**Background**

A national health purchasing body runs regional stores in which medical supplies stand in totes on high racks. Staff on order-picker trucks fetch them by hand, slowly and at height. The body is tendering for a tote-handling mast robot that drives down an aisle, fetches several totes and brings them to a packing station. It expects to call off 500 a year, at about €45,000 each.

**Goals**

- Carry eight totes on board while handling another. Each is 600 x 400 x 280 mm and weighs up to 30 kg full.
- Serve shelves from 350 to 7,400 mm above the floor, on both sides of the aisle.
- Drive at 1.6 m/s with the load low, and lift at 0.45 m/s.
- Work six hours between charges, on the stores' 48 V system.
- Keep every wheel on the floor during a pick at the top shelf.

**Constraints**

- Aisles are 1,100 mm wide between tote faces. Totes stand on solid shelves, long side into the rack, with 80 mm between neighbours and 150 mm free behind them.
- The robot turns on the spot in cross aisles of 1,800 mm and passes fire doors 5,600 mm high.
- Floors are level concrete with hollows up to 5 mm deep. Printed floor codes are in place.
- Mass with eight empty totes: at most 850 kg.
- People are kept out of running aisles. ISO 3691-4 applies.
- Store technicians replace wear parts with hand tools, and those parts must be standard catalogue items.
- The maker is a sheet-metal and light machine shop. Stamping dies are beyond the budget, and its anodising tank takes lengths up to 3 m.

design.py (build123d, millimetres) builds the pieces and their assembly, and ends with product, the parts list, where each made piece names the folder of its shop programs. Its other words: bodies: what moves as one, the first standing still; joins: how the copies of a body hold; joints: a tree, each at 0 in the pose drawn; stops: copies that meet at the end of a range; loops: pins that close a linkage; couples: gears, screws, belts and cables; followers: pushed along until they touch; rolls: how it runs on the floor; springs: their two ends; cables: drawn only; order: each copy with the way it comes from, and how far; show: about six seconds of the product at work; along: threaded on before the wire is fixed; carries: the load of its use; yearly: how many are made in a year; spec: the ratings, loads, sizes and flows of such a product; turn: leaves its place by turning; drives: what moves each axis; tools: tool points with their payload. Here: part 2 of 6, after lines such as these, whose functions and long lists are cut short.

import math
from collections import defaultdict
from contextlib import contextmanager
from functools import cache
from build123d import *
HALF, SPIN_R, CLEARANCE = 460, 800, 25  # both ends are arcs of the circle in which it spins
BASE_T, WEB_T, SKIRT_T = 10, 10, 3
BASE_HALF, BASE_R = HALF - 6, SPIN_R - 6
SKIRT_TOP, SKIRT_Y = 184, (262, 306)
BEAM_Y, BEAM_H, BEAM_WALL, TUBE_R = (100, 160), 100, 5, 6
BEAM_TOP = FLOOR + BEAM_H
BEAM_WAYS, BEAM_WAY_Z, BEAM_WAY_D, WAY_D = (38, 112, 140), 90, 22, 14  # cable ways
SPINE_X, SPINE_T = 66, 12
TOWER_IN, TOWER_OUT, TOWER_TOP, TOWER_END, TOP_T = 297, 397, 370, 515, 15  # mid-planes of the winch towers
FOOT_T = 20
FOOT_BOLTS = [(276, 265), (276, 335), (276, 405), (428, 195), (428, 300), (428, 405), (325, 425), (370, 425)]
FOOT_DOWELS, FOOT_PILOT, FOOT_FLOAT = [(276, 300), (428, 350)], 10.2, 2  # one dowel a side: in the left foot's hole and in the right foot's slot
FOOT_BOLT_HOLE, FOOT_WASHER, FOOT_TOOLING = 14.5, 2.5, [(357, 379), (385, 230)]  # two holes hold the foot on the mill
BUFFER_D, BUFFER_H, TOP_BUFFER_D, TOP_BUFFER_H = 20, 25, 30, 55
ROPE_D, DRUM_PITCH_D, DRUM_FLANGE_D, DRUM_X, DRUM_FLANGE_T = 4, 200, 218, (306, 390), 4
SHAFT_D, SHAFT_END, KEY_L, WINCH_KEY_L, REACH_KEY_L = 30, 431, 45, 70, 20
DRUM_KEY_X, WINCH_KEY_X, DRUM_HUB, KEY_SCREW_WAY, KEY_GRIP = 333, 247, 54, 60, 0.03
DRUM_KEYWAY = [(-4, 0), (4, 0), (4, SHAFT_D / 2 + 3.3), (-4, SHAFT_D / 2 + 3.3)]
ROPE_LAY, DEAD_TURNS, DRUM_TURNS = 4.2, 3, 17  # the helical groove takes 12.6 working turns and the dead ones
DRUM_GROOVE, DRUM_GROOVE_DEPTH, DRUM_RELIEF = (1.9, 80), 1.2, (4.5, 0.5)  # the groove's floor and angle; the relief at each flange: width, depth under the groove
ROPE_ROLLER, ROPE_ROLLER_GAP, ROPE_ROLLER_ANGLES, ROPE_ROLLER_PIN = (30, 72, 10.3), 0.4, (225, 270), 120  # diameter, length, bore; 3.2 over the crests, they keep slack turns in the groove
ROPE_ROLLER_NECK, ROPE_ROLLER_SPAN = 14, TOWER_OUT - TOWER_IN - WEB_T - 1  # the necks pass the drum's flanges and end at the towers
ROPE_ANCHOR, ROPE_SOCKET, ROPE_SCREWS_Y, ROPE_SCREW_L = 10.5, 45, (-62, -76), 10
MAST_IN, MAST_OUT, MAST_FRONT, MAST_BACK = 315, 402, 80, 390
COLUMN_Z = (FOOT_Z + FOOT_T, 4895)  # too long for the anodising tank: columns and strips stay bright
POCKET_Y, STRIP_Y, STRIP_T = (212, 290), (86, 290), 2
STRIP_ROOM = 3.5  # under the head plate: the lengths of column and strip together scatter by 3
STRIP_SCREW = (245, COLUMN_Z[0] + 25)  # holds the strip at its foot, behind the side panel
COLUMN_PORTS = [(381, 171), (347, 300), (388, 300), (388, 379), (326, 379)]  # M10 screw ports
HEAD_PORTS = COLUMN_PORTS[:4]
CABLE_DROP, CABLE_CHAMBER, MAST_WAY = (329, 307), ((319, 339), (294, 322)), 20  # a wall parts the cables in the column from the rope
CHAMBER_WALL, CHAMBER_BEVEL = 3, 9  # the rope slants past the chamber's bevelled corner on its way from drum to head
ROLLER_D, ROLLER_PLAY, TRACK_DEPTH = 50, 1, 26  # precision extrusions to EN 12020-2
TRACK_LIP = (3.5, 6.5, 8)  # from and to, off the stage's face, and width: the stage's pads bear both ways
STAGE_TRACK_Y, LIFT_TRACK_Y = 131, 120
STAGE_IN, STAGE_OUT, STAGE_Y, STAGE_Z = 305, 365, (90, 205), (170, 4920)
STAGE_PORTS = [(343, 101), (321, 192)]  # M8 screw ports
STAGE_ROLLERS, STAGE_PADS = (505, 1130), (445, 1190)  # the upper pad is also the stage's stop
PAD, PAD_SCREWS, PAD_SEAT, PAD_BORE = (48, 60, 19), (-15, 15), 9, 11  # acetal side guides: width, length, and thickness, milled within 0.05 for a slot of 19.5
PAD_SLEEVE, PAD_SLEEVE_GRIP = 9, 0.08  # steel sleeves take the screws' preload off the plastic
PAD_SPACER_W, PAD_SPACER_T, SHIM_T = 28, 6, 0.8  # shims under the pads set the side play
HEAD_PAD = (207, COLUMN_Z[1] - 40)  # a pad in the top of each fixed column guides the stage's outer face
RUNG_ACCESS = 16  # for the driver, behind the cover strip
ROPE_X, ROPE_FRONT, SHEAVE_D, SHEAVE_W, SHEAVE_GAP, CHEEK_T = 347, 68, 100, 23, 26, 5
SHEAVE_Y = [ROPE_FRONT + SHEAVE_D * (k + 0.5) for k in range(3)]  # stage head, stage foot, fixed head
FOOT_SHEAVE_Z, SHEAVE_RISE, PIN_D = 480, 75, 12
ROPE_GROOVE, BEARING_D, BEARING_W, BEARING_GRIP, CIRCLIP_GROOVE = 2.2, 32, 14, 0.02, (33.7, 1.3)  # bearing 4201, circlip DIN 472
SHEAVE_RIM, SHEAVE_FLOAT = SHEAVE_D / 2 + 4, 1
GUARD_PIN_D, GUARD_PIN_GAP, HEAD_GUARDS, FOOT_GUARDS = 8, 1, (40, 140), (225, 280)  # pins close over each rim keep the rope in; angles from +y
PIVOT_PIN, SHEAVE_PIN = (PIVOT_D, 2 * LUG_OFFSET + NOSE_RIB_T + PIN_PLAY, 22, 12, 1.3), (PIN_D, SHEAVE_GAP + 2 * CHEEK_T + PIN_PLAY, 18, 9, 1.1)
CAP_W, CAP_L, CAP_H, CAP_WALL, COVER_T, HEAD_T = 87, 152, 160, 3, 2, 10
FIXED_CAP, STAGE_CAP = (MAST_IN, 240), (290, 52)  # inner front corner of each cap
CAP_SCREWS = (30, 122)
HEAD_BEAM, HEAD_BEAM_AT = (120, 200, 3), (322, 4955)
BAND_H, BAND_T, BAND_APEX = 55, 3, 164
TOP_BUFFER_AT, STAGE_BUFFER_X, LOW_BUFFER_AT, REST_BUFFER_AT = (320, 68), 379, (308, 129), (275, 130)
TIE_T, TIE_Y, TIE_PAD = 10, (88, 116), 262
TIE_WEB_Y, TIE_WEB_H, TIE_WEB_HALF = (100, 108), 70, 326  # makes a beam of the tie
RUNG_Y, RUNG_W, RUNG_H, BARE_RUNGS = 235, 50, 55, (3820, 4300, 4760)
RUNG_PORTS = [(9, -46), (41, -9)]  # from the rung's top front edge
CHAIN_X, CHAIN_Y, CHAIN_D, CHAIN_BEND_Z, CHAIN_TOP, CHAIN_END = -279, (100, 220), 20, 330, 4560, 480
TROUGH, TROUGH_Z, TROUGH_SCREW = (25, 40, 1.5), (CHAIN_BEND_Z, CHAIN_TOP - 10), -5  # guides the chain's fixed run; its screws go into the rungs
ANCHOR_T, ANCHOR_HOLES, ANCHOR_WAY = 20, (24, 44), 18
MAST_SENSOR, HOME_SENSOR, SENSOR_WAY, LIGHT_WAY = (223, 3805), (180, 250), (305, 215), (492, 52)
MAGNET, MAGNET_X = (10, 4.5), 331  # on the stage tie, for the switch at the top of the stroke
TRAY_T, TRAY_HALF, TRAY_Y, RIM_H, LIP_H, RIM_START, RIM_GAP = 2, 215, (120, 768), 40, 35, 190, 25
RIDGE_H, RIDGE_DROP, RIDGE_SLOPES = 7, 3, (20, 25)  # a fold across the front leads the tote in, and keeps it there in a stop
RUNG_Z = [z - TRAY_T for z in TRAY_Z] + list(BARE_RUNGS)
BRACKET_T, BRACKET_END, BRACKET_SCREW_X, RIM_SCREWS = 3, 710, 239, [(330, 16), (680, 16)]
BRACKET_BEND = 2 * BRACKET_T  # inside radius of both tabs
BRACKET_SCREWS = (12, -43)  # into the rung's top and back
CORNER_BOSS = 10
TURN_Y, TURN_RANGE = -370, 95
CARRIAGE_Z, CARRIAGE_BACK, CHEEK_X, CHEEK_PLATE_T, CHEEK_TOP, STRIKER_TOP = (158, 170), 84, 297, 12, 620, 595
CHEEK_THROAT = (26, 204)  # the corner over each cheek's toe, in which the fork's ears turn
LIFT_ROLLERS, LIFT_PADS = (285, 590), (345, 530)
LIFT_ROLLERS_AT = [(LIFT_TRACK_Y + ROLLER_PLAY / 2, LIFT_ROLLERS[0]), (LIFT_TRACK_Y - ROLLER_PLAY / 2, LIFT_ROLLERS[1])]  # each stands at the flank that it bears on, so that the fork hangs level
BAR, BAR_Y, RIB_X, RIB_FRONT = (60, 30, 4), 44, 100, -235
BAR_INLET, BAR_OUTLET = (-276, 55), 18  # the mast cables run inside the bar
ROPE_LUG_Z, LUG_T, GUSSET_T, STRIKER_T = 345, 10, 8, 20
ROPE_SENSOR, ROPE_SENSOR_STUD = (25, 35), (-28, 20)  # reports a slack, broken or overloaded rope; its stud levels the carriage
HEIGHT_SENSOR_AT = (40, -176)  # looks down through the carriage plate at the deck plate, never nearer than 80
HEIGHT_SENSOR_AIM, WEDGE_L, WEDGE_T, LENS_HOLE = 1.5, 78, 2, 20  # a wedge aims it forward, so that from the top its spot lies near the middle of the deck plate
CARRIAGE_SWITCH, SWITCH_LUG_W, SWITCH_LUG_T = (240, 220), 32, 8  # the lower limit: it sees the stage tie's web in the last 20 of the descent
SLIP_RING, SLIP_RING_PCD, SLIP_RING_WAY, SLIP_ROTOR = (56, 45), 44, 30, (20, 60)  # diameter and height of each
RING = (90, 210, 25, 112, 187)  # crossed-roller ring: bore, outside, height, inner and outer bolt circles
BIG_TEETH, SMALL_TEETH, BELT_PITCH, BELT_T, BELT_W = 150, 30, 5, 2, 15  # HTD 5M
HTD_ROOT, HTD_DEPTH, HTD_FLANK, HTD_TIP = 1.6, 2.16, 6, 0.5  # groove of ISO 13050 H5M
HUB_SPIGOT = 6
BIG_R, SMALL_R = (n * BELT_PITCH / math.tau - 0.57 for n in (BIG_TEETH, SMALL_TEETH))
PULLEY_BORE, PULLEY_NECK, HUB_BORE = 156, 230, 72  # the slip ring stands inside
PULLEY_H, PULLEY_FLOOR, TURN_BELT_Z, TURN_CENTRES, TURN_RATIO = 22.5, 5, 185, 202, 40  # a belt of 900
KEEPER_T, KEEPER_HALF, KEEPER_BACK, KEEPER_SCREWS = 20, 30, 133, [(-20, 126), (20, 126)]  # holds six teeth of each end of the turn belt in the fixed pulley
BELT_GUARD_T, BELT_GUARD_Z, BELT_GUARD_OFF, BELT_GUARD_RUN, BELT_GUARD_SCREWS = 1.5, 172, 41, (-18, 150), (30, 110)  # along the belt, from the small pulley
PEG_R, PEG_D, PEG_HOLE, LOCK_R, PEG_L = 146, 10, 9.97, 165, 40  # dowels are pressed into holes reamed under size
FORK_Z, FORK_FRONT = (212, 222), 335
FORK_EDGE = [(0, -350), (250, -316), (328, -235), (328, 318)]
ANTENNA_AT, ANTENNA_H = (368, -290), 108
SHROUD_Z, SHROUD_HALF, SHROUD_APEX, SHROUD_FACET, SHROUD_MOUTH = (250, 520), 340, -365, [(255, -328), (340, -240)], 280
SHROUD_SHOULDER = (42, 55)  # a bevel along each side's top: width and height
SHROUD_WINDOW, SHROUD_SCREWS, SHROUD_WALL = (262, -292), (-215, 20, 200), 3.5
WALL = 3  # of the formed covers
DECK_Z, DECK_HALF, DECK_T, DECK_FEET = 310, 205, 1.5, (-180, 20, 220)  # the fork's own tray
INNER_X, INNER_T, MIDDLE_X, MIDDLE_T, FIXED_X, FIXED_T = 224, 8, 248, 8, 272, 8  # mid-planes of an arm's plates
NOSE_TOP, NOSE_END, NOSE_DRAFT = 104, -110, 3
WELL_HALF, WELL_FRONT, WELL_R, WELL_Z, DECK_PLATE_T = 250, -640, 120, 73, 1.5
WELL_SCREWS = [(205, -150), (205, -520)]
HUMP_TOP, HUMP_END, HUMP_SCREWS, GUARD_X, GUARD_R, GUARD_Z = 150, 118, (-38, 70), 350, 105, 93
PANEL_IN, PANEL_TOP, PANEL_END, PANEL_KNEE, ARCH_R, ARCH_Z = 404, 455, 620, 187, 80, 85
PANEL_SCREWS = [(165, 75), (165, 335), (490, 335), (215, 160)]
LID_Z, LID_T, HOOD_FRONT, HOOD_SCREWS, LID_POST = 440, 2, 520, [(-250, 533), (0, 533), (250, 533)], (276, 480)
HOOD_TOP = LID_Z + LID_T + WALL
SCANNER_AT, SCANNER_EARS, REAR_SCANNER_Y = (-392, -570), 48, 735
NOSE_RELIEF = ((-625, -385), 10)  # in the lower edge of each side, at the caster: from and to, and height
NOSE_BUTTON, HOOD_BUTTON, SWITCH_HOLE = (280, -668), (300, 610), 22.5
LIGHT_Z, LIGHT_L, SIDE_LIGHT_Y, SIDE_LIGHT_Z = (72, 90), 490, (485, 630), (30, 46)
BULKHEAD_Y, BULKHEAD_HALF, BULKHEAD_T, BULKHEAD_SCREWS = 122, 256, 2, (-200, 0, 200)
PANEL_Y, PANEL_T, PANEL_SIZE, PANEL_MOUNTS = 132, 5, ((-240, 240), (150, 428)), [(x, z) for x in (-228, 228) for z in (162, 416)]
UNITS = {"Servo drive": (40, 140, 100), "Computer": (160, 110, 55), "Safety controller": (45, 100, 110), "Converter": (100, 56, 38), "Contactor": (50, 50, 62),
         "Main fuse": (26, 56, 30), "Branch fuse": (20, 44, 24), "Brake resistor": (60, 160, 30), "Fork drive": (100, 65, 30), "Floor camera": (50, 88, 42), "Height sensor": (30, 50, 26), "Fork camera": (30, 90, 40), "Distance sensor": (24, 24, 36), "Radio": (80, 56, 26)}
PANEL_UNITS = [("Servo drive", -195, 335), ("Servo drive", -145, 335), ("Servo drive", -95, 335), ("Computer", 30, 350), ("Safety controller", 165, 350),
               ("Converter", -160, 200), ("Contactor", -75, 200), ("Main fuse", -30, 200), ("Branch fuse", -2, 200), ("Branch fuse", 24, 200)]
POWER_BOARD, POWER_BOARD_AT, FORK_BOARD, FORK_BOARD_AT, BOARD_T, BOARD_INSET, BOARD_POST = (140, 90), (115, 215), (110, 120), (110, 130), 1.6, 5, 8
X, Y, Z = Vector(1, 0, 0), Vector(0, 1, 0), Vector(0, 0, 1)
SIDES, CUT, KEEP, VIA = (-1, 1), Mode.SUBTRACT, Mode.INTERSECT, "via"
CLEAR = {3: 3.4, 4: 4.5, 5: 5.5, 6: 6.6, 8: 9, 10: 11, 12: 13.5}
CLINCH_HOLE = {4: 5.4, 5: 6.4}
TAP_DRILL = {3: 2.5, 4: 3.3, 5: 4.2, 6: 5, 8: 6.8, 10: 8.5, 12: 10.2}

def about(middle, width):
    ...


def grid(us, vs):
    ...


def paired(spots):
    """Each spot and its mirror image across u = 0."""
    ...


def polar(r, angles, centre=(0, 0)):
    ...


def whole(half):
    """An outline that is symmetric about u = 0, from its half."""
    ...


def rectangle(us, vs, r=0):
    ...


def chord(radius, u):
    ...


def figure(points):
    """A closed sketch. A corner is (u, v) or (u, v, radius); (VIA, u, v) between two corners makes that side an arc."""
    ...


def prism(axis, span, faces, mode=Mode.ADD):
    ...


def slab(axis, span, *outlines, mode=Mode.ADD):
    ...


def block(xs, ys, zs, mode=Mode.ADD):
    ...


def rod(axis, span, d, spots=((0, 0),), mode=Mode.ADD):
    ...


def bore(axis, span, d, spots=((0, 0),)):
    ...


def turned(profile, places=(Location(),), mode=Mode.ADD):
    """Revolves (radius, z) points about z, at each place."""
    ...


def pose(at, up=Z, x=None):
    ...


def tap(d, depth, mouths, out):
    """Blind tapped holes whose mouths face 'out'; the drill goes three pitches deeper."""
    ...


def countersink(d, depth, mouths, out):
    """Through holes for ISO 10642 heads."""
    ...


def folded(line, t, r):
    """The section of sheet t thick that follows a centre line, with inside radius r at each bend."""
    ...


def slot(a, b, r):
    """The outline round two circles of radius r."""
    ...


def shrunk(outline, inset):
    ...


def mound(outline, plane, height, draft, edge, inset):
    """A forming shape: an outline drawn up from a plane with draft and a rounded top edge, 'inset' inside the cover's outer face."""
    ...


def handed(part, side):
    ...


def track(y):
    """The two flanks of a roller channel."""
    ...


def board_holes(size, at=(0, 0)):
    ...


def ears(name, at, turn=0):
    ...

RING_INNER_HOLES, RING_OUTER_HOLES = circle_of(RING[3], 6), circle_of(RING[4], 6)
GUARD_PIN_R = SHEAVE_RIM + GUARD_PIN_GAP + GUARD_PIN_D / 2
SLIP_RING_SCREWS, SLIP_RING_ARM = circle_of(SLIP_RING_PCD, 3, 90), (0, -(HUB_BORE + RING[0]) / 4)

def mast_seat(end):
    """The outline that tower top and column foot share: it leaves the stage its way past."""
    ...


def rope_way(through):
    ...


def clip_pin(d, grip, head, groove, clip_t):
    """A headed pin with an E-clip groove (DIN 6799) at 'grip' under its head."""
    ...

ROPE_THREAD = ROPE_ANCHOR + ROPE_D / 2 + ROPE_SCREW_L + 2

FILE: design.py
@cache
def grooved_drum():
    w, f, R, r, b = DRUM_X[1] - DRUM_X[0], DRUM_FLANGE_T, DRUM_FLANGE_D / 2, (DRUM_PITCH_D - ROPE_D) / 2, SHAFT_D / 2
    hub, recess, crest, relief, low = DRUM_HUB, 85, r + DRUM_GROOVE_DEPTH, f + DRUM_RELIEF[0], r - DRUM_RELIEF[1]
    start, top = ROPE_ANCHOR - ROPE_LAY, crest + 0.1
    floor = DRUM_GROOVE[0] / 2
    half = floor + (top - r) * math.tan(math.radians(DRUM_GROOVE[1] / 2))
    with BuildPart() as groove:
        with BuildLine() as lead:
            Helix(ROPE_LAY, ROPE_LAY, r)
        sweep(Plane.XZ * figure([(top, -half), (r, -floor), (r, floor), (top, half)]), lead.line, is_frenet=True)
    with BuildPart() as p:
        turned([(b + 0.5, 0), (R - 0.5, 0), (R, 0.5), (R, f), (low, f), (low, relief), (crest, relief), (crest, w - relief), (low, w - relief), (low, w - f), (R, w - f), (R, w - 0.5), (R - 0.5, w),
                (recess, w), (recess, hub), (b + 0.5, hub), (b, hub - 0.5), (b, 0.5)])
        for k in range(DRUM_TURNS):
            add(Pos(0, 0, start + k * ROPE_LAY) * Rot(0, 0, -90) * groove.part, mode=CUT)
        slab("Z", (0, hub), DRUM_KEYWAY, mode=CUT)
        turned([(0, 2), (5.5, 2), (5.5, -KEY_SCREW_WAY), (4, -KEY_SCREW_WAY - 0.9), (4, -r), (0, -r)], [pose((0, r, DRUM_KEY_X - DRUM_X[0]), Y)], CUT)  # set screw over the key
        socket = ROPE_D / 2 + 0.25
        turned([(0, 2), (socket, 2), (socket, -ROPE_SOCKET), (0, -ROPE_SOCKET - 0.6 * socket)], [pose((0, -r, ROPE_ANCHOR), -Y)], CUT)  # takes the rope's end
        turned([(0, hub), (4, hub), (4, ROPE_THREAD), (3, ROPE_THREAD - 0.6), (3, 0), (0, 0)], [Pos(0, y) for y in ROPE_SCREWS_Y], CUT)  # two set screws hold it
    return p.part


def make_drum(side):
    """The left drum's groove is left-handed, and the right drum's right-handed."""
    return handed(grooved_drum(), -side)


def make_rope_roller():
    (d, length, hole), neck, near = ROPE_ROLLER, ROPE_ROLLER_NECK / 2, (sum(DRUM_X) - ROPE_ROLLER[1] - TOWER_IN - TOWER_OUT + ROPE_ROLLER_SPAN) / 2
    far, end = near + length, ROPE_ROLLER_SPAN
    with BuildPart() as p:
        turned([(hole / 2, 0), (neck, 0), (neck, near), (d / 2 - 1, near), (d / 2, near + 1), (d / 2, far - 1), (d / 2 - 1, far), (neck, far), (neck, end), (hole / 2, end)])
    return p.part


# ================================================================ electrical bay
LID_SCREWS = paired([(BULKHEAD_SCREWS[2], BULKHEAD_Y + 15)])


def make_bulkhead():
    t, y, flat = BULKHEAD_T, BULKHEAD_Y + BULKHEAD_T / 2, BULKHEAD_HALF - 2 * BULKHEAD_T
    with BuildPart() as p:
        slab("X", (6 - flat, flat - 6), folded([(BEAM_Y[0], BEAM_TOP + t / 2), (y, BEAM_TOP + t / 2), (y, LID_Z - t / 2), (y + 23, LID_Z - t / 2)], t, t))
        side = BULKHEAD_HALF - t / 2
        slab("Z", (BEAM_TOP + 2 * t + 3, LID_Z - 2 * t - 3), folded([(-side, 240), (-side, y), (side, y), (side, 240)], t, t))
        bore("Z", (BEAM_TOP, BEAM_TOP + t), CLEAR[5], [(x, BEAM_Y[0] + 11) for x in BULKHEAD_SCREWS])
        bore("Z", (LID_Z - t, LID_Z), CLINCH_HOLE[4], LID_SCREWS)
        bore("Y", about(y, t), 7.1, PANEL_MOUNTS)
    return p.part


def make_electrical_plate():
    with BuildPart() as p:
        through = (PANEL_Y, PANEL_Y + PANEL_T)
        slab("Y", through, rectangle(*PANEL_SIZE, 5))
        bore("Y", through, CLEAR[5], PANEL_MOUNTS)
        bore("Y", through, 4, [spot for name, *at in PANEL_UNITS for spot in ears(name, at)])
        bore("Y", through, 3, board_holes(POWER_BOARD, POWER_BOARD_AT))
    return p.part


def make_bay_lid():
    with BuildPart() as p:
        through = (LID_Z, LID_Z + LID_T)
        slab("Z", through, whole([(BULKHEAD_HALF, BULKHEAD_Y, 4), (BULKHEAD_HALF, 244, 3), (MAST_IN - 3, 244, 3), (MAST_IN - 3, MAST_BACK + 3, 3), (MAST_OUT, MAST_BACK + 3, 3),
                                  (MAST_OUT, HOOD_FRONT - 2, 3), (330, HOOD_FRONT - 2, 3), (330, HOOD_FRONT + 25, 5)]))
        slab("Z", through, *[slot((s * 40, y), (s * 200, y), 3) for s in SIDES for y in range(310, 470, 25)], mode=CUT)  # vents
        bore("Z", through, CLEAR[4], LID_SCREWS)
        bore("Z", through, CLEAR[5], paired([LID_POST]))
        bore("Z", through, CLINCH_HOLE[4], HOOD_SCREWS)
    return p.part


def bare_board(size):
    with BuildPart() as p:
        block(about(0, size[0]), about(0, size[1]), (0, BOARD_T))
        bore("Z", (0, BOARD_T), 3.2, board_holes(size))
    return p.part


def make_power_board():
    return bare_board(POWER_BOARD)


def make_fork_board():
    return bare_board(FORK_BOARD)


# ================================================================ formed covers: each *_form is the outer face, or with inset=WALL the tool
def well_outline(grow, end):
    return whole([(WELL_HALF + grow, WELL_FRONT - grow, WELL_R + grow), (WELL_HALF + grow, end)])


@cache
def nose_form(inset=0):
    corner, top, floor = -chord(SPIN_R, HALF), NOSE_TOP - inset, WELL_Z - inset
    with BuildPart() as well:
        block((-HALF, HALF), (-SPIN_R, 100), (top, top + 5))
        extrude(Plane.XY.offset(top) * figure(well_outline(0.85 * inset, 0)), top - floor, dir=-Z, taper=10)
        fillet(well.faces().filter_by(Plane.XY).sort_by(Axis.Z)[1].inner_wires()[0].edges().sort_by(Axis.Y)[:-1], 9 - inset)
        fillet(well.faces().sort_by(Axis.Z)[0].edges().sort_by(Axis.Y)[:-1], 2 + inset)
    with BuildPart() as p:
        add(mound(whole([(VIA, 0, -SPIN_R), (HALF, corner, 25), (HALF, NOSE_END + 60, 25)]), Plane.XY.offset(CLEARANCE), NOSE_TOP - CLEARANCE, NOSE_DRAFT, 9, inset))
        add(well.part, mode=CUT)
    return p.part


NOSE_HATCH = rectangle((-180, 180), (-590, -140), 60)
NOSE_POSTS = paired([(-SCANNER_AT[0], SCANNER_AT[1] + s * SCANNER_EARS) for s in SIDES])
LIGHT_MIDDLE = sum(LIGHT_Z) / 2


def nose_radius(z):
    return SPIN_R - (z - CLEARANCE) * math.tan(math.radians(NOSE_DRAFT))


def make_nose_cover():
    with BuildPart() as p:
        add(nose_form())
        add(nose_form(WALL), mode=CUT)
        block((-HALF - 5, HALF + 5), (NOSE_END, 0), (0, 200), CUT)
        floor, top = about(WELL_Z - WALL / 2, 8), about(NOSE_TOP - WALL / 2, 8)
        slab("Z", floor, NOSE_HATCH, mode=CUT)
        slab("Z", (0, CLEARANCE + NOSE_RELIEF[1]), *[rectangle(about(s * (HALF - WALL), 30), NOSE_RELIEF[0], 5) for s in SIDES], mode=CUT)
        bore("Z", floor, CLEAR[5], paired(WELL_SCREWS))
        bore("Z", top, CLEAR[5], NOSE_POSTS)
        bore("Z", top, 12, [SCANNER_AT])
        bore("Z", top, SWITCH_HOLE, [NOSE_BUTTON])
        bore("Y", (-SPIN_R, 12 - SPIN_R), 7, [(0, LIGHT_MIDDLE)])
    return p.part


def make_deck_plate():
    t, back = DECK_PLATE_T, NOSE_END - 0.5 - DECK_PLATE_T / 2
    with BuildPart() as p:
        slab("Z", (WELL_Z, WELL_Z + t), well_outline(-10, back - 2 * t))
        slab("X", (10 - WELL_HALF, WELL_HALF - 10), folded([(back - 10, WELL_Z + t / 2), (back, WELL_Z + t / 2), (back, NOSE_TOP)], t, t))
        bore("Z", (WELL_Z, WELL_Z + t), CLEAR[5], paired(WELL_SCREWS))
    return p.part


@cache
def axle_form(inset=0):
    reach, front, r = MAST_OUT + 30, NOSE_END + 2 + inset, GUARD_R - inset
    with BuildPart() as p:
        slab("X", (-reach, reach), [(front, NOSE_TOP), (front + 6, HUMP_TOP - inset, 14 - inset), (HUMP_END + 30, HUMP_TOP - inset), (HUMP_END + 36, NOSE_TOP)])
        wall = GUARD_X + inset
        turned([(0, wall - 6), (r, wall, 10 - inset), (r, reach), (0, reach)], [pose((0, 0, GUARD_Z), X * s) for s in SIDES])
        block((-reach, reach), (-200, 200), (-50, NOSE_TOP), CUT)
    return p.part


def make_axle_cover():
    with BuildPart() as p:
        add(axle_form())
        add(axle_form(WALL), mode=CUT)
        block((-MAST_OUT, MAST_OUT), (-200, HUMP_END), (0, 300), KEEP)
        bore("Z", about(HUMP_TOP - WALL / 2, 8), CLEAR[4], grid((-SPINE_X, SPINE_X), HUMP_SCREWS))
    return p.part


@cache
def panel_form(inset=0):
    r = GUARD_R + 3
    outline = [(-r, CLEARANCE, 8), (250, CLEARANCE, 12), (300, PANEL_KNEE, 8), (PANEL_END, PANEL_KNEE, 14), (PANEL_END, PANEL_TOP, 30), (115, PANEL_TOP, 40),
               (15, GUARD_Z + r, 10), (-r, GUARD_Z + r, r - 15)]
    return mound(outline, Plane.YZ.offset(PANEL_IN), HALF - PANEL_IN, 3, 5, inset)


ARCH = [(-ARCH_R, 0), (ARCH_R, 0), (ARCH_R, ARCH_Z), (VIA, 0, ARCH_Z + ARCH_R), (-ARCH_R, ARCH_Z)]


def make_side_panel(side):
    with BuildPart() as p:
        add(panel_form())
        add(panel_form(WALL), mode=CUT)
        slab("X", (PANEL_IN - 1, HALF + 1), ARCH, mode=CUT)
        bore("X", (HALF - 6, HALF + 1), CLEAR[5], PANEL_SCREWS)
    return handed(p.part, side)


@cache
def hood_form(inset=0):
    r = BASE_R + SKIRT_T
    outline = whole([(MAST_OUT, HOOD_FRONT - 70, 30), (MAST_OUT, chord(r, MAST_OUT), 40), (VIA, 0, r)])
    return mound(outline, Plane.XY.offset(SKIRT_TOP), HOOD_TOP - SKIRT_TOP, 3, 22, inset)


def make_rear_hood():
    with BuildPart() as p:
        add(hood_form())
        add(hood_form(WALL), mode=CUT)
        block((-HALF, HALF), (0, HOOD_FRONT), (0, 500), CUT)
        block((-HALF, HALF), (0, SPIN_R), (0, SKIRT_TOP + 0.5), CUT)  # seam
        top = about(HOOD_TOP - WALL / 2, 8)
        bore("Z", top, CLEAR[4], HOOD_SCREWS)
        bore("Z", top, SWITCH_HOLE, paired([HOOD_BUTTON]))
    return p.part


@cache
def shroud_form(inset=0):
    outline = whole([(VIA, 0, SHROUD_APEX), (*SHROUD_FACET[0], 40), (*SHROUD_FACET[1], 50), (SHROUD_HALF, FORK_FRONT, 35), (SHROUD_MOUTH, FORK_FRONT, 4), (SHROUD_MOUTH, FORK_FRONT + 80, 35)])
    (width, height), (low, top) = SHROUD_SHOULDER, SHROUD_Z
    x = SHROUD_HALF - inset * math.hypot(width, height) / height
    with BuildPart() as p:
        extrude(Plane.XY.offset(low) * shrunk(outline, inset), top - low - inset, taper=3)  # the walls lean in to leave the tool
        for s in SIDES:
            slab("Y", (SHROUD_APEX, FORK_FRONT + 100), [(s * (x - 2 * width), top + height), (s * (x + width), top + height), (s * (x + width), top - 2 * height)], mode=CUT)
        fillet(p.faces().filter_by(lambda face: face.normal_at().Z > 0.3).edges(), 16 - inset)
    return p.part


SHROUD_OPENING = whole([(SHROUD_WINDOW[0], SHROUD_WINDOW[1], 20), (SHROUD_WINDOW[0], FORK_FRONT + 30)])
SHROUD_END = FORK_FRONT + 4


def make_fork_shroud():
    with BuildPart() as p:
        add(shroud_form())
        add(shroud_form(SHROUD_WALL), mode=CUT)
        block((-HALF, HALF), (SHROUD_END, 500), (0, 600), CUT)
        top = about(SHROUD_Z[1], 40)
        slab("Z", top, SHROUD_OPENING, mode=CUT)
        bore("Z", top, CLEAR[4], grid((-FIXED_X, FIXED_X), SHROUD_SCREWS))
    return p.part


# ================================================================ fixed mast
def hollow_section(outline, cells, ports, port_d):
    with BuildSketch() as s:
        add(figure(outline))
        add([figure(cell) for cell in cells], mode=CUT)
        with Locations(ports):
            Circle(port_d / 2, mode=CUT)
    return s.face()


COLUMN_WEB = (STAGE_OUT + TRACK_DEPTH, MAST_OUT - 3 - STRIP_T - 0.4)  # from the channel's floor to the cover strip's groove


def column_section():
    (web, groove), (a, b), lip = COLUMN_WEB, track(STAGE_TRACK_Y), MAST_OUT - 3
    mouth, behind, reach = STAGE_OUT + TRACK_LIP[0], STAGE_OUT + TRACK_LIP[1], TRACK_LIP[2]
    wall, ((x0, x1), (y0, y1)) = MAST_IN + 5, CABLE_CHAMBER
    x, y, bevel = x1 + CHAMBER_WALL, y1 + CHAMBER_WALL, CHAMBER_BEVEL + CHAMBER_WALL * (2 - math.sqrt(2))
    outline = [(web, MAST_FRONT, 1), (MAST_OUT, MAST_FRONT, 2), (MAST_OUT, STRIP_Y[0] + 4), (lip, STRIP_Y[0] + 4), (lip, STRIP_Y[0]), (groove, STRIP_Y[0]), (groove, STRIP_Y[1]), (lip, STRIP_Y[1]),
               (lip, STRIP_Y[1] - 4), (MAST_OUT, STRIP_Y[1] - 4), (MAST_OUT, MAST_BACK, 4), (MAST_IN, MAST_BACK, 4), (MAST_IN, POCKET_Y[0], 1), (wall, POCKET_Y[0], 1), (wall, POCKET_Y[1], 2),
               (web, POCKET_Y[1], 2), (web, 180, 2), (mouth, 180, 3), (mouth, b - reach, 1), (behind, b - reach, 1), (behind, b), (web, b), (web, a), (behind, a), (behind, a + reach, 1), (mouth, a + reach, 1),
               (mouth, 100, 1), (web, 100, 1)]
    box = [(319, y, 2), (x - bevel, y, 4), (x, y - bevel, 4), (x, 308, 1), (355, 308, 4), (355, 294, 1), (380, 294, 1), (380, 308, 4), (398, 308, 1), (398, 371, 1), (380, 371, 4), (380, 386, 1),
           (334, 386, 1), (334, 371, 4), (319, 371, 1)]
    chamber = [(x0, y0, 2), (x1, y0, 2), (x1, y1 - CHAMBER_BEVEL, 2), (x1 - CHAMBER_BEVEL, y1, 2), (x0, y1, 2)]
    return hollow_section(outline, [box, chamber], COLUMN_PORTS, TAP_DRILL[10])


RUNG_SCREWS = [(RUNG_Y + y, top + z) for top in RUNG_Z for y, z in RUNG_PORTS]
ANCHOR_Z = CHAIN_TOP + ANCHOR_T / 2
CABLE_ENTRY = (sum(CABLE_CHAMBER[1]) / 2, CHAIN_TOP + 90)
SENSOR_ENTRY = (CABLE_ENTRY[0], MAST_SENSOR[1] - 65)


def make_column(side):
    with BuildPart() as p:
        prism("Z", COLUMN_Z, [column_section()])
        bore("Z", (COLUMN_Z[0], COLUMN_Z[0] + 34), 10, COLUMN_PORTS)
        bore("Z", (COLUMN_Z[1] - 26, COLUMN_Z[1]), 10, HEAD_PORTS)
        inner = (MAST_IN, MAST_IN + 5)
        bore("X", inner, CLEAR[8], RUNG_SCREWS)
        bore("X", (COLUMN_WEB[0], MAST_OUT), RUNG_ACCESS, RUNG_SCREWS)
        bore("X", COLUMN_WEB, 3, [STRIP_SCREW])
        countersink(6, COLUMN_WEB[1] - COLUMN_WEB[0], [(COLUMN_WEB[1], *spot) for spot in pad_screws(HEAD_PAD[0], HEAD_PAD[1:])], X)
        if side < 0:
            bore("X", inner, 5, [(CHAIN_Y[1] + y, ANCHOR_Z) for y in ANCHOR_HOLES])
            bore("X", inner, MAST_WAY, [CABLE_ENTRY])
        else:
            bore("X", inner, 12, [MAST_SENSOR])
            bore("X", inner, MAST_WAY, [SENSOR_ENTRY])
    return handed(p.part, side)


def make_cover_strip():
    with BuildPart() as p:
        block(about(0, STRIP_T), (STRIP_Y[0] + 0.4, STRIP_Y[1] - 0.4), (COLUMN_Z[0], COLUMN_Z[1] - STRIP_ROOM))
        bore("X", about(0, STRIP_T), CLEAR[3], [STRIP_SCREW])
    return p.part


FOOT_SLOT = slot(*[(x, FOOT_DOWELS[1][1]) for x in about(FOOT_DOWELS[1][0], 2 * FOOT_FLOAT)], FOOT_PILOT / 2)


def make_column_foot():
    with BuildPart() as p:
        through = about(0, FOOT_T)
        slab("Z", through, mast_seat(450))
        rope_way(through)
        bore("Z", through, FOOT_PILOT, FOOT_DOWELS[:1])
        slab("Z", through, FOOT_SLOT, mode=CUT)
        bore("Z", through, ANCHOR_WAY, [CABLE_DROP])
        bore("Z", through, CLEAR[10], COLUMN_PORTS)
        bore("Z", through, FOOT_BOLT_HOLE, FOOT_BOLTS)
        bore("Z", through, CLEAR[6], FOOT_TOOLING)
    return p.part


def rung_section():
    w, h, t = RUNG_W, -RUNG_H, 2.5
    cell = [(t, -10, 1), (19, -10, 2), (19, -t, 1), (w - 16, -t, 1), (w - 16, -16, 3), (w - t, -16, 1), (w - t, h + 19, 1), (w - 10, h + 19, 2), (w - 10, h + t, 1), (16, h + t, 1), (16, h + 16, 3), (t, h + 16, 1)]
    return hollow_section(rectangle((0, w), (h, 0), 2), [cell], RUNG_PORTS, TAP_DRILL[8])


def make_rung(tray):
    with BuildPart() as p:
        prism("X", (-MAST_IN, MAST_IN), [rung_section()])
        for s in SIDES:
            bore("X", (s * MAST_IN, s * (MAST_IN - 24)), 8, RUNG_PORTS)
        tap(4, 8, [(CHAIN_X, 0, TROUGH_SCREW)], -Y)
        if tray:
            bore("Z", (-10, 0), 6, paired([(BRACKET_SCREW_X, BRACKET_SCREWS[0])]))
            bore("Y", (RUNG_W - 10, RUNG_W), 6, paired([(BRACKET_SCREW_X, BRACKET_SCREWS[1])]))
    return p.part


TROUGH_SCREWS = [top + TROUGH_SCREW for top in RUNG_Z if top < TROUGH_Z[1]]


def make_chain_trough():
    w, depth, t = TROUGH
    with BuildPart() as p:
        slab("Z", TROUGH_Z, whole([(w / 2, 0), (w / 2, depth), (w / 2 - t, depth), (w / 2 - t, t)]))
        bore("Y", (0, t), CLEAR[4], grid([0], TROUGH_SCREWS))
    return p.part

def cap_screws(corner):
    return [(corner[0] + CAP_W - COVER_T, corner[1] + y, 0) for y in CAP_SCREWS]


def make_head_plate():
    (x, y), edge = FIXED_CAP, FIXED_CAP[0] + CAP_W - COVER_T
    with BuildPart() as p:
        through = about(0, HEAD_T)
        slab("Z", through, [(x, y, 4), (STAGE_OUT + 4, y, 4), (STAGE_OUT + 4, 100, 4), (edge, 100, 2), (edge, y + CAP_L), (x, y + CAP_L, 4)])
        bore("Z", through, 16, [(ROPE_X, y) for y in about(SHEAVE_Y[2], SHEAVE_D)])
        bore("Z", through, CLEAR[10], HEAD_PORTS)
        bore("Z", through, 6, [(STAGE_BUFFER_X, STAGE_TRACK_Y)])
        tap(4, 8, cap_screws(FIXED_CAP), X)
    return p.part


def make_head_corner():
    t, leg = CAP_WALL, CAP_W - COVER_T
    with BuildPart() as p:
        slab("Z", (0, CAP_H - HEAD_T - COVER_T), folded([(leg - 3, (t - CAP_L) / 2), (t / 2, (t - CAP_L) / 2), (t / 2, (CAP_L - t) / 2), (leg - 3, (CAP_L - t) / 2)], t, t))
    return p.part


def make_sheave_cheek():
    pins = polar(GUARD_PIN_R, HEAD_GUARDS, (0, SHEAVE_RISE))
    half, top = pins[0][0] + 10, pins[0][1] + 10
    with BuildPart() as p:
        through = about(0, CHEEK_T)
        slab("X", through, whole([(40, 0), (half, SHEAVE_RISE, 30), (half, top, 10)]))
        bore("X", through, PIN_D, [(0, SHEAVE_RISE)])
        bore("X", through, GUARD_PIN_D, pins)
    return p.part


def make_head_beam():
    (w, h, t), half = HEAD_BEAM, FIXED_CAP[0]
    with BuildPart() as p:
        slab("X", (-half, half), rectangle(about(0, w), about(0, h), TUBE_R))
        slab("X", (-half, half), rectangle(about(0, w - 2 * t), about(0, h - 2 * t), TUBE_R - t), mode=CUT)
    return p.part


def make_cap_cover():
    t = COVER_T
    with BuildPart() as p:
        slab("Y", about(0, CAP_L), folded([(CAP_W - t / 2, 0), (CAP_W - t / 2, CAP_H - t / 2), (0, CAP_H - t / 2)], t, t))
        bore("X", (CAP_W - t, CAP_W), CLEAR[4], [(y - CAP_L / 2, HEAD_T / 2) for y in CAP_SCREWS])
    return p.part


def make_sheave():
    R, r, h, seat, g = SHEAVE_RIM, SHEAVE_D / 2 - ROPE_D / 2, SHEAVE_W / 2, (BEARING_D - BEARING_GRIP) / 2, ROPE_GROOVE
    b, groove, far = BEARING_W / 2, CIRCLIP_GROOVE[0] / 2, BEARING_W / 2 + CIRCLIP_GROOVE[1]
    with BuildPart() as p:
        turned([(14, -h), (R - 0.5, -h), (R, 0.5 - h), (R, -g), (r + g, -g), (VIA, r, 0), (r + g, g), (R, g), (R, h - 0.5), (R - 0.5, h), (seat + 0.5, h), (seat, h - 0.5),
                (seat, far), (groove, far), (groove, b), (seat, b), (seat, -b), (14, -b)])
    return p.part


def make_sheave_pin():
    return clip_pin(*SHEAVE_PIN)


def make_sheave_spacer():
    with BuildPart() as p:
        turned(rectangle((6.1, 8.5), (0, (SHEAVE_GAP - BEARING_W - SHEAVE_FLOAT) / 2)))
    return p.part


def make_chain_anchor(stand_off):
    """The cables pass through at x = stand_off; the screws lie beside them, toward +y."""
    with BuildPart() as p:
        slab("Z", about(0, ANCHOR_T), [(0, -8), (stand_off, -14, 6), (stand_off + 13, -14, 6), (stand_off + 13, 14, 6), (10, 14, 4), (10, ANCHOR_HOLES[1] + 9, 3), (0, ANCHOR_HOLES[1] + 9)])
        bore("Z", about(0, ANCHOR_T), ANCHOR_WAY, [(stand_off, 0)])
        bore("X", (0, 10), CLEAR[5], [(y, 0) for y in ANCHOR_HOLES])
    return p.part


# ================================================================ trays
def make_tray():
    t, wall, back = TRAY_T, TRAY_HALF + TRAY_T / 2, TRAY_Y[1] + TRAY_T / 2
    flat, end, top = TRAY_HALF - t, TRAY_Y[1] - RIM_GAP, RIM_H - t / 2
    lip, (lead_in, catch) = TRAY_Y[0] + t / 2, (math.tan(math.radians(a)) for a in RIDGE_SLOPES)
    crest = lip + (RIDGE_DROP + RIDGE_H) / lead_in
    foot = crest + RIDGE_H / catch
    with BuildPart() as p:
        slab("Z", (-t, 0), whole([(flat, foot + 5), (flat, TRAY_Y[1] - t, 14)]))
        slab("X", (-flat, flat), folded([(lip, -LIP_H), (lip, -RIDGE_DROP - t / 2), (crest, RIDGE_H - t / 2), (foot, -t / 2), (foot + 10, -t / 2)], t, t))
        slab("X", (RIM_GAP - TRAY_HALF, TRAY_HALF - RIM_GAP), folded([(end, -t / 2), (back, -t / 2), (back, RIM_H - 4)], t, t))
        slab("X", (RIM_GAP + 12 - TRAY_HALF, TRAY_HALF - RIM_GAP - 12), folded([(back, 20), (back, top), (back + 3 * t, top), (back + 3 * t, RIM_H - 14)], t, t))
        for s in SIDES:
            slab("Y", (RIM_START, end), folded([(s * 200, -t / 2), (s * wall, -t / 2), (s * wall, RIM_H - 4)], t, t))
            slab("Y", (RUNG_Y + 75, end - 12), folded([(s * wall, 20), (s * wall, top), (s * (wall + 3 * t), top), (s * (wall + 3 * t), RIM_H - 14)], t, t))  # hem
            slab("Z", (6, RIM_H - 4), folded([(s * wall, RIM_START + 10), (s * wall, RIM_START - 4), (s * (wall + 20), RIM_START - 39)], t, t))  # lead-in
        bore("X", (-TRAY_HALF - t, TRAY_HALF + t), CLEAR[5], RIM_SCREWS)
        bore("Z", (-t, 0), CLEAR[4], paired([(wall - CORNER_BOSS, back - CORNER_BOSS)]))
    return p.part


def make_tray_bracket(side):
    t, x, rung_back, under = BRACKET_T, TRAY_HALF + TRAY_T + BRACKET_T / 2, RUNG_Y + RUNG_W, -TRAY_T
    tab, low, top, bend = BRACKET_SCREW_X + 13, under - RUNG_H, 25, BRACKET_BEND + t
    with BuildPart() as p:
        slab("X", about(x, t), [(RUNG_Y, under + bend), (rung_back + bend, under + bend), (rung_back + bend, low), (rung_back + 50, low, 10), (BRACKET_END, 4, 4), (BRACKET_END, top, 4), (RUNG_Y, top, 4)])
        slab("Y", (RUNG_Y, rung_back - 4), folded([(x, 10), (x, under + t / 2), (tab, under + t / 2)], t, BRACKET_BEND))
        slab("Z", (low, low + 23), folded([(x, rung_back + 15), (x, rung_back + t / 2), (tab, rung_back + t / 2)], t, BRACKET_BEND))
        bore("X", about(x, t), CLINCH_HOLE[5], RIM_SCREWS)
        bore("Z", (under, under + t), CLEAR[6], [(BRACKET_SCREW_X, RUNG_Y + BRACKET_SCREWS[0])])
        bore("Y", (rung_back, rung_back + t), CLEAR[6], [(BRACKET_SCREW_X, under + BRACKET_SCREWS[1])])
    return handed(p.part, side)


CORNER_Z, CORNER_SLOT = (2.2, RIM_H - 2), RIM_GAP + 0.5


def make_tray_corner():
    """About the point where the mid-planes of two rims cross; each leg ends in a slot that takes a rim."""
    def outline(draft):
        out, gap, leg, root = 3.4 - draft, 1.2 + draft, -CORNER_SLOT - 8 + draft, -CORNER_SLOT + draft
        half = [(leg, out), (leg, gap), (root, gap), (root, -gap), (leg, -gap), (leg, -out), (root + 2.4 - 2 * draft, -out), (root + 2.4 - 2 * draft, 1 + draft)]
        return [(out, out, 20 - draft), *half, (1 + draft, 1 + draft, 17.6 + draft), *[(v, u) for u, v in half[::-1]]]

    with BuildPart() as p:
        loft([Plane.XY.offset(z) * figure(outline(d)) for z, d in zip(CORNER_Z, (0, 0.35))], ruled=True)
        turned([(0, 0), (3.9, 0), (4, CORNER_Z[0]), (3.8, 14), (0, 14)], [Pos(-CORNER_BOSS, -CORNER_BOSS)])
        loft([Plane.XY.offset(z) * figure(slot((-CORNER_BOSS, -CORNER_BOSS), (-4, -4), r)) for z, r in ((CORNER_Z[0], 0.85), (13, 0.7))], ruled=True)
        turned([(0, 0), (1.7, 0), (1.7, CORNER_Z[0]), (1.8, 14), (0, 14)], [Pos(-CORNER_BOSS, -CORNER_BOSS)], CUT)
    return p.part


# ================================================================ stage
def stage_section():
    (a, b), (front, back), web = track(LIFT_TRACK_Y), STAGE_Y, STAGE_IN - 2 + TRACK_DEPTH
    gap, fin = about(ROPE_X, SHEAVE_GAP), SHEAVE_Y[1] + 19
    outline = [(STAGE_IN, front, 1), (387, front, 1), (387, a, 1), (STAGE_OUT, a, 1), (STAGE_OUT, fin, 1), (gap[1], fin, 1), (gap[1], 160, 2), (gap[0], 160, 2), (gap[0], fin, 1), (web, fin, 1),
               (web, back, 1), (STAGE_IN, back, 3), (STAGE_IN, b, 1), (web, b), (web, a), (STAGE_IN, a, 1)]
    front_cell = [(333, 108, 1), (350, 108, 3), (350, a, 1), (361, a, 1), (361, STAGE_TRACK_Y - 11, 1), (351, STAGE_TRACK_Y - 11, 2), (351, STAGE_TRACK_Y + 11, 2), (361, STAGE_TRACK_Y + 11, 1), (361, 157, 1), (333, 157, 1)]
    back_cell = [(308, 150, 1), (web, 150, 1), (web, 185, 1), (314, 185, 3), (314, 202, 1), (308, 202, 1)]
    return hollow_section(outline, [front_cell, back_cell], STAGE_PORTS, TAP_DRILL[8])


def pad_screws(y, heights):
    return [(y, z + step) for z in heights for step in PAD_SCREWS]


def make_stage_column(side):
    with BuildPart() as p:
        prism("Z", STAGE_Z, [stage_section()])
        for end, way in zip(STAGE_Z, (1, -1)):
            bore("Z", (end, end + way * 24), 8, STAGE_PORTS)
        boss = (351, STAGE_OUT)
        bore("X", boss, 12, grid([STAGE_TRACK_Y], STAGE_ROLLERS))
        bore("X", boss, 6, pad_screws(STAGE_TRACK_Y, STAGE_PADS))
        bore("X", (ROPE_X - SHEAVE_GAP / 2 - CHEEK_T, STAGE_OUT), GUARD_PIN_D, polar(GUARD_PIN_R, FOOT_GUARDS, (SHEAVE_Y[1], FOOT_SHEAVE_Z)))
        bore("X", (STAGE_IN + 20, STAGE_OUT), PIN_D, [(SHEAVE_Y[1], FOOT_SHEAVE_Z)])
    return handed(p.part, side)


MAGNET_AT = (MAGNET_X, MAST_SENSOR[0], STAGE_Z[0] - TIE_T / 2)


def make_stage_tie():
    with BuildPart() as p:
        through, end, inner = (STAGE_Z[0] - TIE_T, STAGE_Z[0]), MAST_SENSOR[0] + 9, STAGE_IN - 5
        slab("Z", through, whole([(STAGE_OUT, TIE_Y[0], 3), (STAGE_OUT, end, 3), (MAGNET_X, end, 2), (MAGNET_X, STAGE_Y[1], 3), (inner, STAGE_Y[1], 5), (inner, 165, 8), (TIE_PAD, 150, 10), (TIE_PAD, TIE_Y[1], 4)]))
        bore("Z", through, CLEAR[8], paired(STAGE_PORTS))
        bore("Z", through, 8, paired([LOW_BUFFER_AT]))
        tap(4, 10, [MAGNET_AT], -X)
    return p.part


def make_tie_web():
    with BuildPart() as p:
        slab("Y", TIE_WEB_Y, whole([(TIE_WEB_HALF, STAGE_Z[0]), (TIE_WEB_HALF, STAGE_Z[0] + TIE_WEB_H, 20)]))
    return p.part


def make_stage_head_plate():
    x, y = STAGE_CAP
    with BuildPart() as p:
        through = about(0, HEAD_T)
        slab("Z", through, [(x, y, 4), (x + CAP_W - COVER_T, y), (x + CAP_W - COVER_T, y + CAP_L), (x, y + CAP_L, 4)])
        bore("Z", through, 14, [(ROPE_X, y) for y in about(SHEAVE_Y[0], SHEAVE_D)])
        bore("Z", through, CLEAR[8], STAGE_PORTS)
        bore("Z", through, 8, [TOP_BUFFER_AT])
        tap(4, 8, cap_screws(STAGE_CAP), X)
    return p.part


BAND_TOP = STAGE_Z[1] + CAP_H - COVER_T - BAND_T
BAND_RISE = BAND_APEX - STAGE_CAP[1] - 8
BAND_R = (STAGE_CAP[0] ** 2 + BAND_RISE**2) / (2 * BAND_RISE)  # the fork turns inside this arc
BAND_HALF = math.degrees(math.asin(STAGE_CAP[0] / (BAND_R + BAND_T)))


def make_stage_band():
    with BuildPart() as p:
        revolve(Plane.YZ.rotated((0, 0, -BAND_HALF)) * figure(rectangle((BAND_R, BAND_R + BAND_T), (3 - BAND_H, 0))), Axis.Z, 2 * BAND_HALF)
    return p.part


def make_stage_web():
    (x, y), t = STAGE_CAP, BAND_T
    back = y + CAP_L - 6 - t / 2
    with BuildPart() as p:
        slab("Z", (0, t), whole([(VIA, 0, BAND_APEX), (x, BAND_APEX - BAND_RISE), (x, back - 2 * t)]))
        slab("X", (-x, x), folded([(back - 12, t / 2), (back, t / 2), (back, t - BAND_H)], t, t))
    return p.part


def make_guide_pad():
    w, length, t = PAD
    with BuildPart() as p:
        block(about(0, length), about(0, w), (0, t))
        bore("Z", (0, t), PAD_SLEEVE, grid(PAD_SCREWS, [0]))
        bore("Z", (PAD_SEAT, t), PAD_BORE, grid(PAD_SCREWS, [0]))
    return p.part


def pad_packing(t):
    with BuildPart() as p:
        slab("Z", (0, t), rectangle(about(0, PAD[1]), about(0, PAD_SPACER_W), 3))
        bore("Z", (0, t), CLEAR[6], grid(PAD_SCREWS, [0]))
    return p.part


def make_pad_spacer():
    return pad_packing(PAD_SPACER_T)


def make_pad_shim():
    return pad_packing(SHIM_T)


# ================================================================ carriage
CHEEK_OUT, CHEEK_IN = CHEEK_X + CHEEK_PLATE_T / 2, CHEEK_X - CHEEK_PLATE_T / 2
CARRIAGE_CABLE_WAY = (-45, -190)
WEDGE_PLACE, WEDGE_FACE = Pos(*HEIGHT_SENSOR_AT, CARRIAGE_Z[1]), Pos(0, 0, WEDGE_T) * Rot(-HEIGHT_SENSOR_AIM, 0, 0)
HEIGHT_SENSOR_PLACE = WEDGE_PLACE * WEDGE_FACE * Rot(0, 0, 90)


def height_sensor_holes(face, d):
    """The two screw holes, square to the wedge's sloping face."""
    with Locations(face), Locations(ears("Height sensor", (0, 0), 90)):
        Hole(d / 2)


def wedge_section():
    half = UNITS["Height sensor"][0] / 2
    rise = half * math.tan(math.radians(HEIGHT_SENSOR_AIM))
    return [(-half, 0), (half, 0), (half, WEDGE_T - rise), (-half, WEDGE_T + rise)]


def make_sensor_wedge():
    with BuildPart() as p:
        slab("X", about(0, WEDGE_L), wedge_section())
        bore("Z", (0, 2 * WEDGE_T), LENS_HOLE)
        height_sensor_holes(WEDGE_FACE, CLEAR[4])
    return p.part


def make_carriage_plate():
    r = BIG_R + 8
    on_axis = lambda spots: [(x, TURN_Y + y) for x, y in spots]
    with BuildPart() as p:
        slab("Z", CARRIAGE_Z, whole([(VIA, 0, TURN_Y - r), (r, TURN_Y), (RIB_X + 40, -200, 60), (CHEEK_OUT + 8, -30, 20), (CHEEK_OUT + 8, CARRIAGE_BACK, 4)]))
        slab("Z", CARRIAGE_Z, rectangle((-80, 80), (-150, -10), 25), mode=CUT)
        slab("Z", CARRIAGE_Z, *[slot((s * SPINE_X, HUMP_SCREWS[1]), (s * SPINE_X, CARRIAGE_BACK + 7), 7) for s in SIDES], mode=CUT)  # over the axle cover's screws
        bore("Z", CARRIAGE_Z, SLIP_RING_WAY, on_axis([(0, 0)]))
        bore("Z", CARRIAGE_Z, CLEAR[4], on_axis(SLIP_RING_SCREWS))
        bore("Z", CARRIAGE_Z, LENS_HOLE, [HEIGHT_SENSOR_AT])
        height_sensor_holes(WEDGE_PLACE * WEDGE_FACE, 4)
        bore("Z", CARRIAGE_Z, 26, [CARRIAGE_CABLE_WAY])
        bore("Z", CARRIAGE_Z, 8, on_axis(RING_OUTER_HOLES))
        bore("Z", CARRIAGE_Z, 10, on_axis([(0, PEG_R)]))
        bore("Z", CARRIAGE_Z, CLEAR[5], on_axis(KEEPER_SCREWS))
        bore("Z", CARRIAGE_Z, 10.5, on_axis([(40, LOCK_R)]))  # for the shipping pin
    return p.part


def make_carriage_bar():
    w, h, t = BAR
    with BuildPart() as p:
        slab("X", (-CHEEK_IN, CHEEK_IN), rectangle(about(0, w), (0, h), TUBE_R))
        slab("X", (-CHEEK_IN, CHEEK_IN), rectangle(about(0, w - 2 * t), (t, h - t), TUBE_R - t), mode=CUT)
        bore("Z", (h - t, h), MAST_WAY, [(BAR_INLET[0], BAR_INLET[1] - BAR_Y)])
        bore("Y", (-w / 2, t - w / 2), BAR_OUTLET, [(CARRIAGE_CABLE_WAY[0], h / 2)])
    return p.part


def make_carriage_rib():
    z, back = CARRIAGE_Z[1], BAR_Y - BAR[0] / 2
    with BuildPart() as p:
        slab("X", about(0, WEB_T), [(RIB_FRONT, z), (back, z), (back, z + BAR[1] - 4), (back - 20, z + 33, 10), (RIB_FRONT + 70, z + 33, 20), (RIB_FRONT, z + 12)])
    return p.part


LOW_LUG_Z = STAGE_Z[0] + BUFFER_H
MOVING_ANCHOR_Z = CHAIN_END + ANCHOR_T / 2
ROPE_SENSOR_Z = ROPE_LUG_Z + LUG_T + ROPE_SENSOR_STUD[1]
ROPE_SENSOR_LEAD = (ROPE_FRONT, ROPE_SENSOR_Z + ROPE_SENSOR[1] / 2)


def make_carriage_cheek():
    z, back, (a, b), roof = CARRIAGE_Z[1], LIFT_TRACK_Y + 38, about(sum(TIE_WEB_Y) / 2, 24), STAGE_Z[0] + TIE_WEB_H + 12  # a slot straddles the tie's web
    with BuildPart() as p:
        through = about(0, CHEEK_PLATE_T)
        slab("X", through, [(-20, z), (CARRIAGE_BACK - 6, z), (a, z + 14, 6), (a, roof, 10), (b, roof, 10), (b, LOW_LUG_Z), (back, LOW_LUG_Z, 5), (back, CHEEK_TOP, 8), (46, CHEEK_TOP, 3),
                            (30, ROPE_LUG_Z + 20, 30), (*CHEEK_THROAT, 20), (-20, z + 32, 8)])
        bore("X", through, 12, LIFT_ROLLERS_AT)
        bore("X", through, 6, pad_screws(LIFT_TRACK_Y, LIFT_PADS))
        bore("X", through, 5, [(CHAIN_Y[0] + y, MOVING_ANCHOR_Z) for y in ANCHOR_HOLES])
        bore("X", through, WAY_D, [ROPE_SENSOR_LEAD])
    return p.part


def make_rope_lug():
    with BuildPart() as p:
        slab("Z", about(0, LUG_T), [(CHEEK_OUT, 38), (ROPE_X + 24, 38, 6), (ROPE_X + 24, 86, 6), (CHEEK_OUT, 86)])
        bore("Z", about(0, LUG_T), CLEAR[8], [(ROPE_X, ROPE_FRONT)])
    return p.part


def make_rope_gusset():
    with BuildPart() as p:
        slab("Y", about(0, GUSSET_T), [(0, 0), (62, 0), (62, -30, 10), (40, -130, 8), (0, -130)])
    return p.part


def make_stop_lug():
    with BuildPart() as p:
        slab("Z", about(0, LUG_T), [(0, -13), (22, -13, 8), (22, 13, 8), (0, 13)])
    return p.part


SWITCH_LUG_Y = BAR_Y + BAR[0] / 2


def make_switch_lug():
    half, z = SWITCH_LUG_W / 2, CARRIAGE_SWITCH[1]
    with BuildPart() as p:
        slab("Y", (0, SWITCH_LUG_T), whole([(half, CARRIAGE_Z[1]), (half, z + half, 8)]))
        bore("Y", (0, SWITCH_LUG_T), 12, [(0, z)])
    return p.part


def make_striker():
    with BuildPart() as p:
        slab("Y", about(0, STRIKER_T), [(0, 0), (32, 0, 2), (32, -40, 20), (16, -150, 5), (0, -150)])
    return p.part


def htd_pitch(teeth, r):
    """One pitch of a toothed wheel, about +x: the groove has a round root, flanks that open outward and rounded tips."""
    flank, half = math.radians(HTD_FLANK), math.pi / teeth
    root = (r - HTD_DEPTH + HTD_ROOT * (1 - math.sin(flank)), HTD_ROOT * math.cos(flank))
    mouth = root[1] + (r - root[0]) * math.tan(flank)
    tip, land = (chord(r, mouth), mouth), r * math.cos(half - math.asin(mouth / r))
    side = [root, (*tip, HTD_TIP), (land * math.cos(half), land * math.sin(half))]
    sector = figure([(0, 0), *[(u, -v, *rest) for u, v, *rest in side[::-1]], (VIA, r - HTD_DEPTH, 0), *side])
    return [edge for edge in sector.edges() if edge.length < r / 2]


def htd_wheel(teeth, r):
    pitch = htd_pitch(teeth, r)
    return Face(Wire([edge.rotate(Axis.Z, 360 * k / teeth) for k in range(teeth) for edge in pitch]))


def make_fixed_pulley():
    with BuildPart() as p:
        rod("Z", (0, PULLEY_H - BELT_W), PULLEY_NECK)
        prism("Z", (PULLEY_H - BELT_W, PULLEY_H), [htd_wheel(BIG_TEETH, BIG_R)])
        seat = RING[1] / 2
        turned([(0, 0), (PULLEY_BORE / 2, 0), (PULLEY_BORE / 2, PULLEY_FLOOR), (seat, PULLEY_FLOOR), (seat, PULLEY_H - 0.5), (seat + 0.5, PULLEY_H), (0, PULLEY_H)], mode=CUT)
        bore("Z", (0, PULLEY_FLOOR), CLEAR[8], RING_OUTER_HOLES)
    return p.part


def make_belt_keeper():
    r = BIG_R + BELT_T
    with BuildPart() as p:
        slab("Z", (0, KEEPER_T), whole([(VIA, 0, r), (KEEPER_HALF, chord(r, KEEPER_HALF)), (KEEPER_HALF, KEEPER_BACK, 3)]))
        tap(5, 12, [(*spot, 0) for spot in KEEPER_SCREWS], -Z)
    return p.part


RING_Z = CARRIAGE_Z[1] + PULLEY_FLOOR
HUB_H = FORK_Z[0] - RING_Z - RING[2]


def make_turn_hub():
    b, pilot, h = HUB_BORE / 2, RING[0] / 2 - 0.02, HUB_SPIGOT
    with BuildPart() as p:
        turned([(b, -h), (pilot - 0.5, -h), (pilot, 0.5 - h), (pilot, 0), (68, 0), (68, HUB_H), (pilot, HUB_H), (pilot, HUB_H + h - 0.5), (pilot - 0.5, HUB_H + h), (b, HUB_H + h)])
        bore("Z", (0, HUB_H), CLEAR[8], RING_INNER_HOLES)
        tap(4, 8, [(*SLIP_RING_ARM, HUB_H + h)], Z)
    return p.part


# ================================================================ fork, about the turn axis
FACET_WAY = (Vector(FORK_EDGE[2]) - Vector(FORK_EDGE[1])).normalized()
EAR_ROOT = Vector(FORK_EDGE[1]) + FACET_WAY * (Vector(ANTENNA_AT) - Vector(FORK_EDGE[1])).dot(FACET_WAY)
EAR_WAY = (Vector(ANTENNA_AT) - EAR_ROOT).normalized()
DECK_SCREW_X = DECK_HALF - 14


BELT_LEAN = math.degrees(math.asin((BIG_R - SMALL_R) / TURN_CENTRES))


def along_belt(s, off, run):
    """A point beside one run of the turn belt, measured from the small pulley."""
    x, y, _ = Vector(off, run).rotate(Axis.Z, -BELT_LEAN)
    return s * x, y - TURN_CENTRES


BELT_GUARD_HOLES = [along_belt(s, BELT_GUARD_OFF + 10, run) for s, run in grid(SIDES, BELT_GUARD_SCREWS)]


def antenna_ear(half, s):
    corners = [EAR_ROOT + FACET_WAY * (a * half) + EAR_WAY * b for a, b in ((-1, -5), (-1, 20), (1, 20), (1, -5))]
    return [(s * c.X, c.Y) for c in corners]
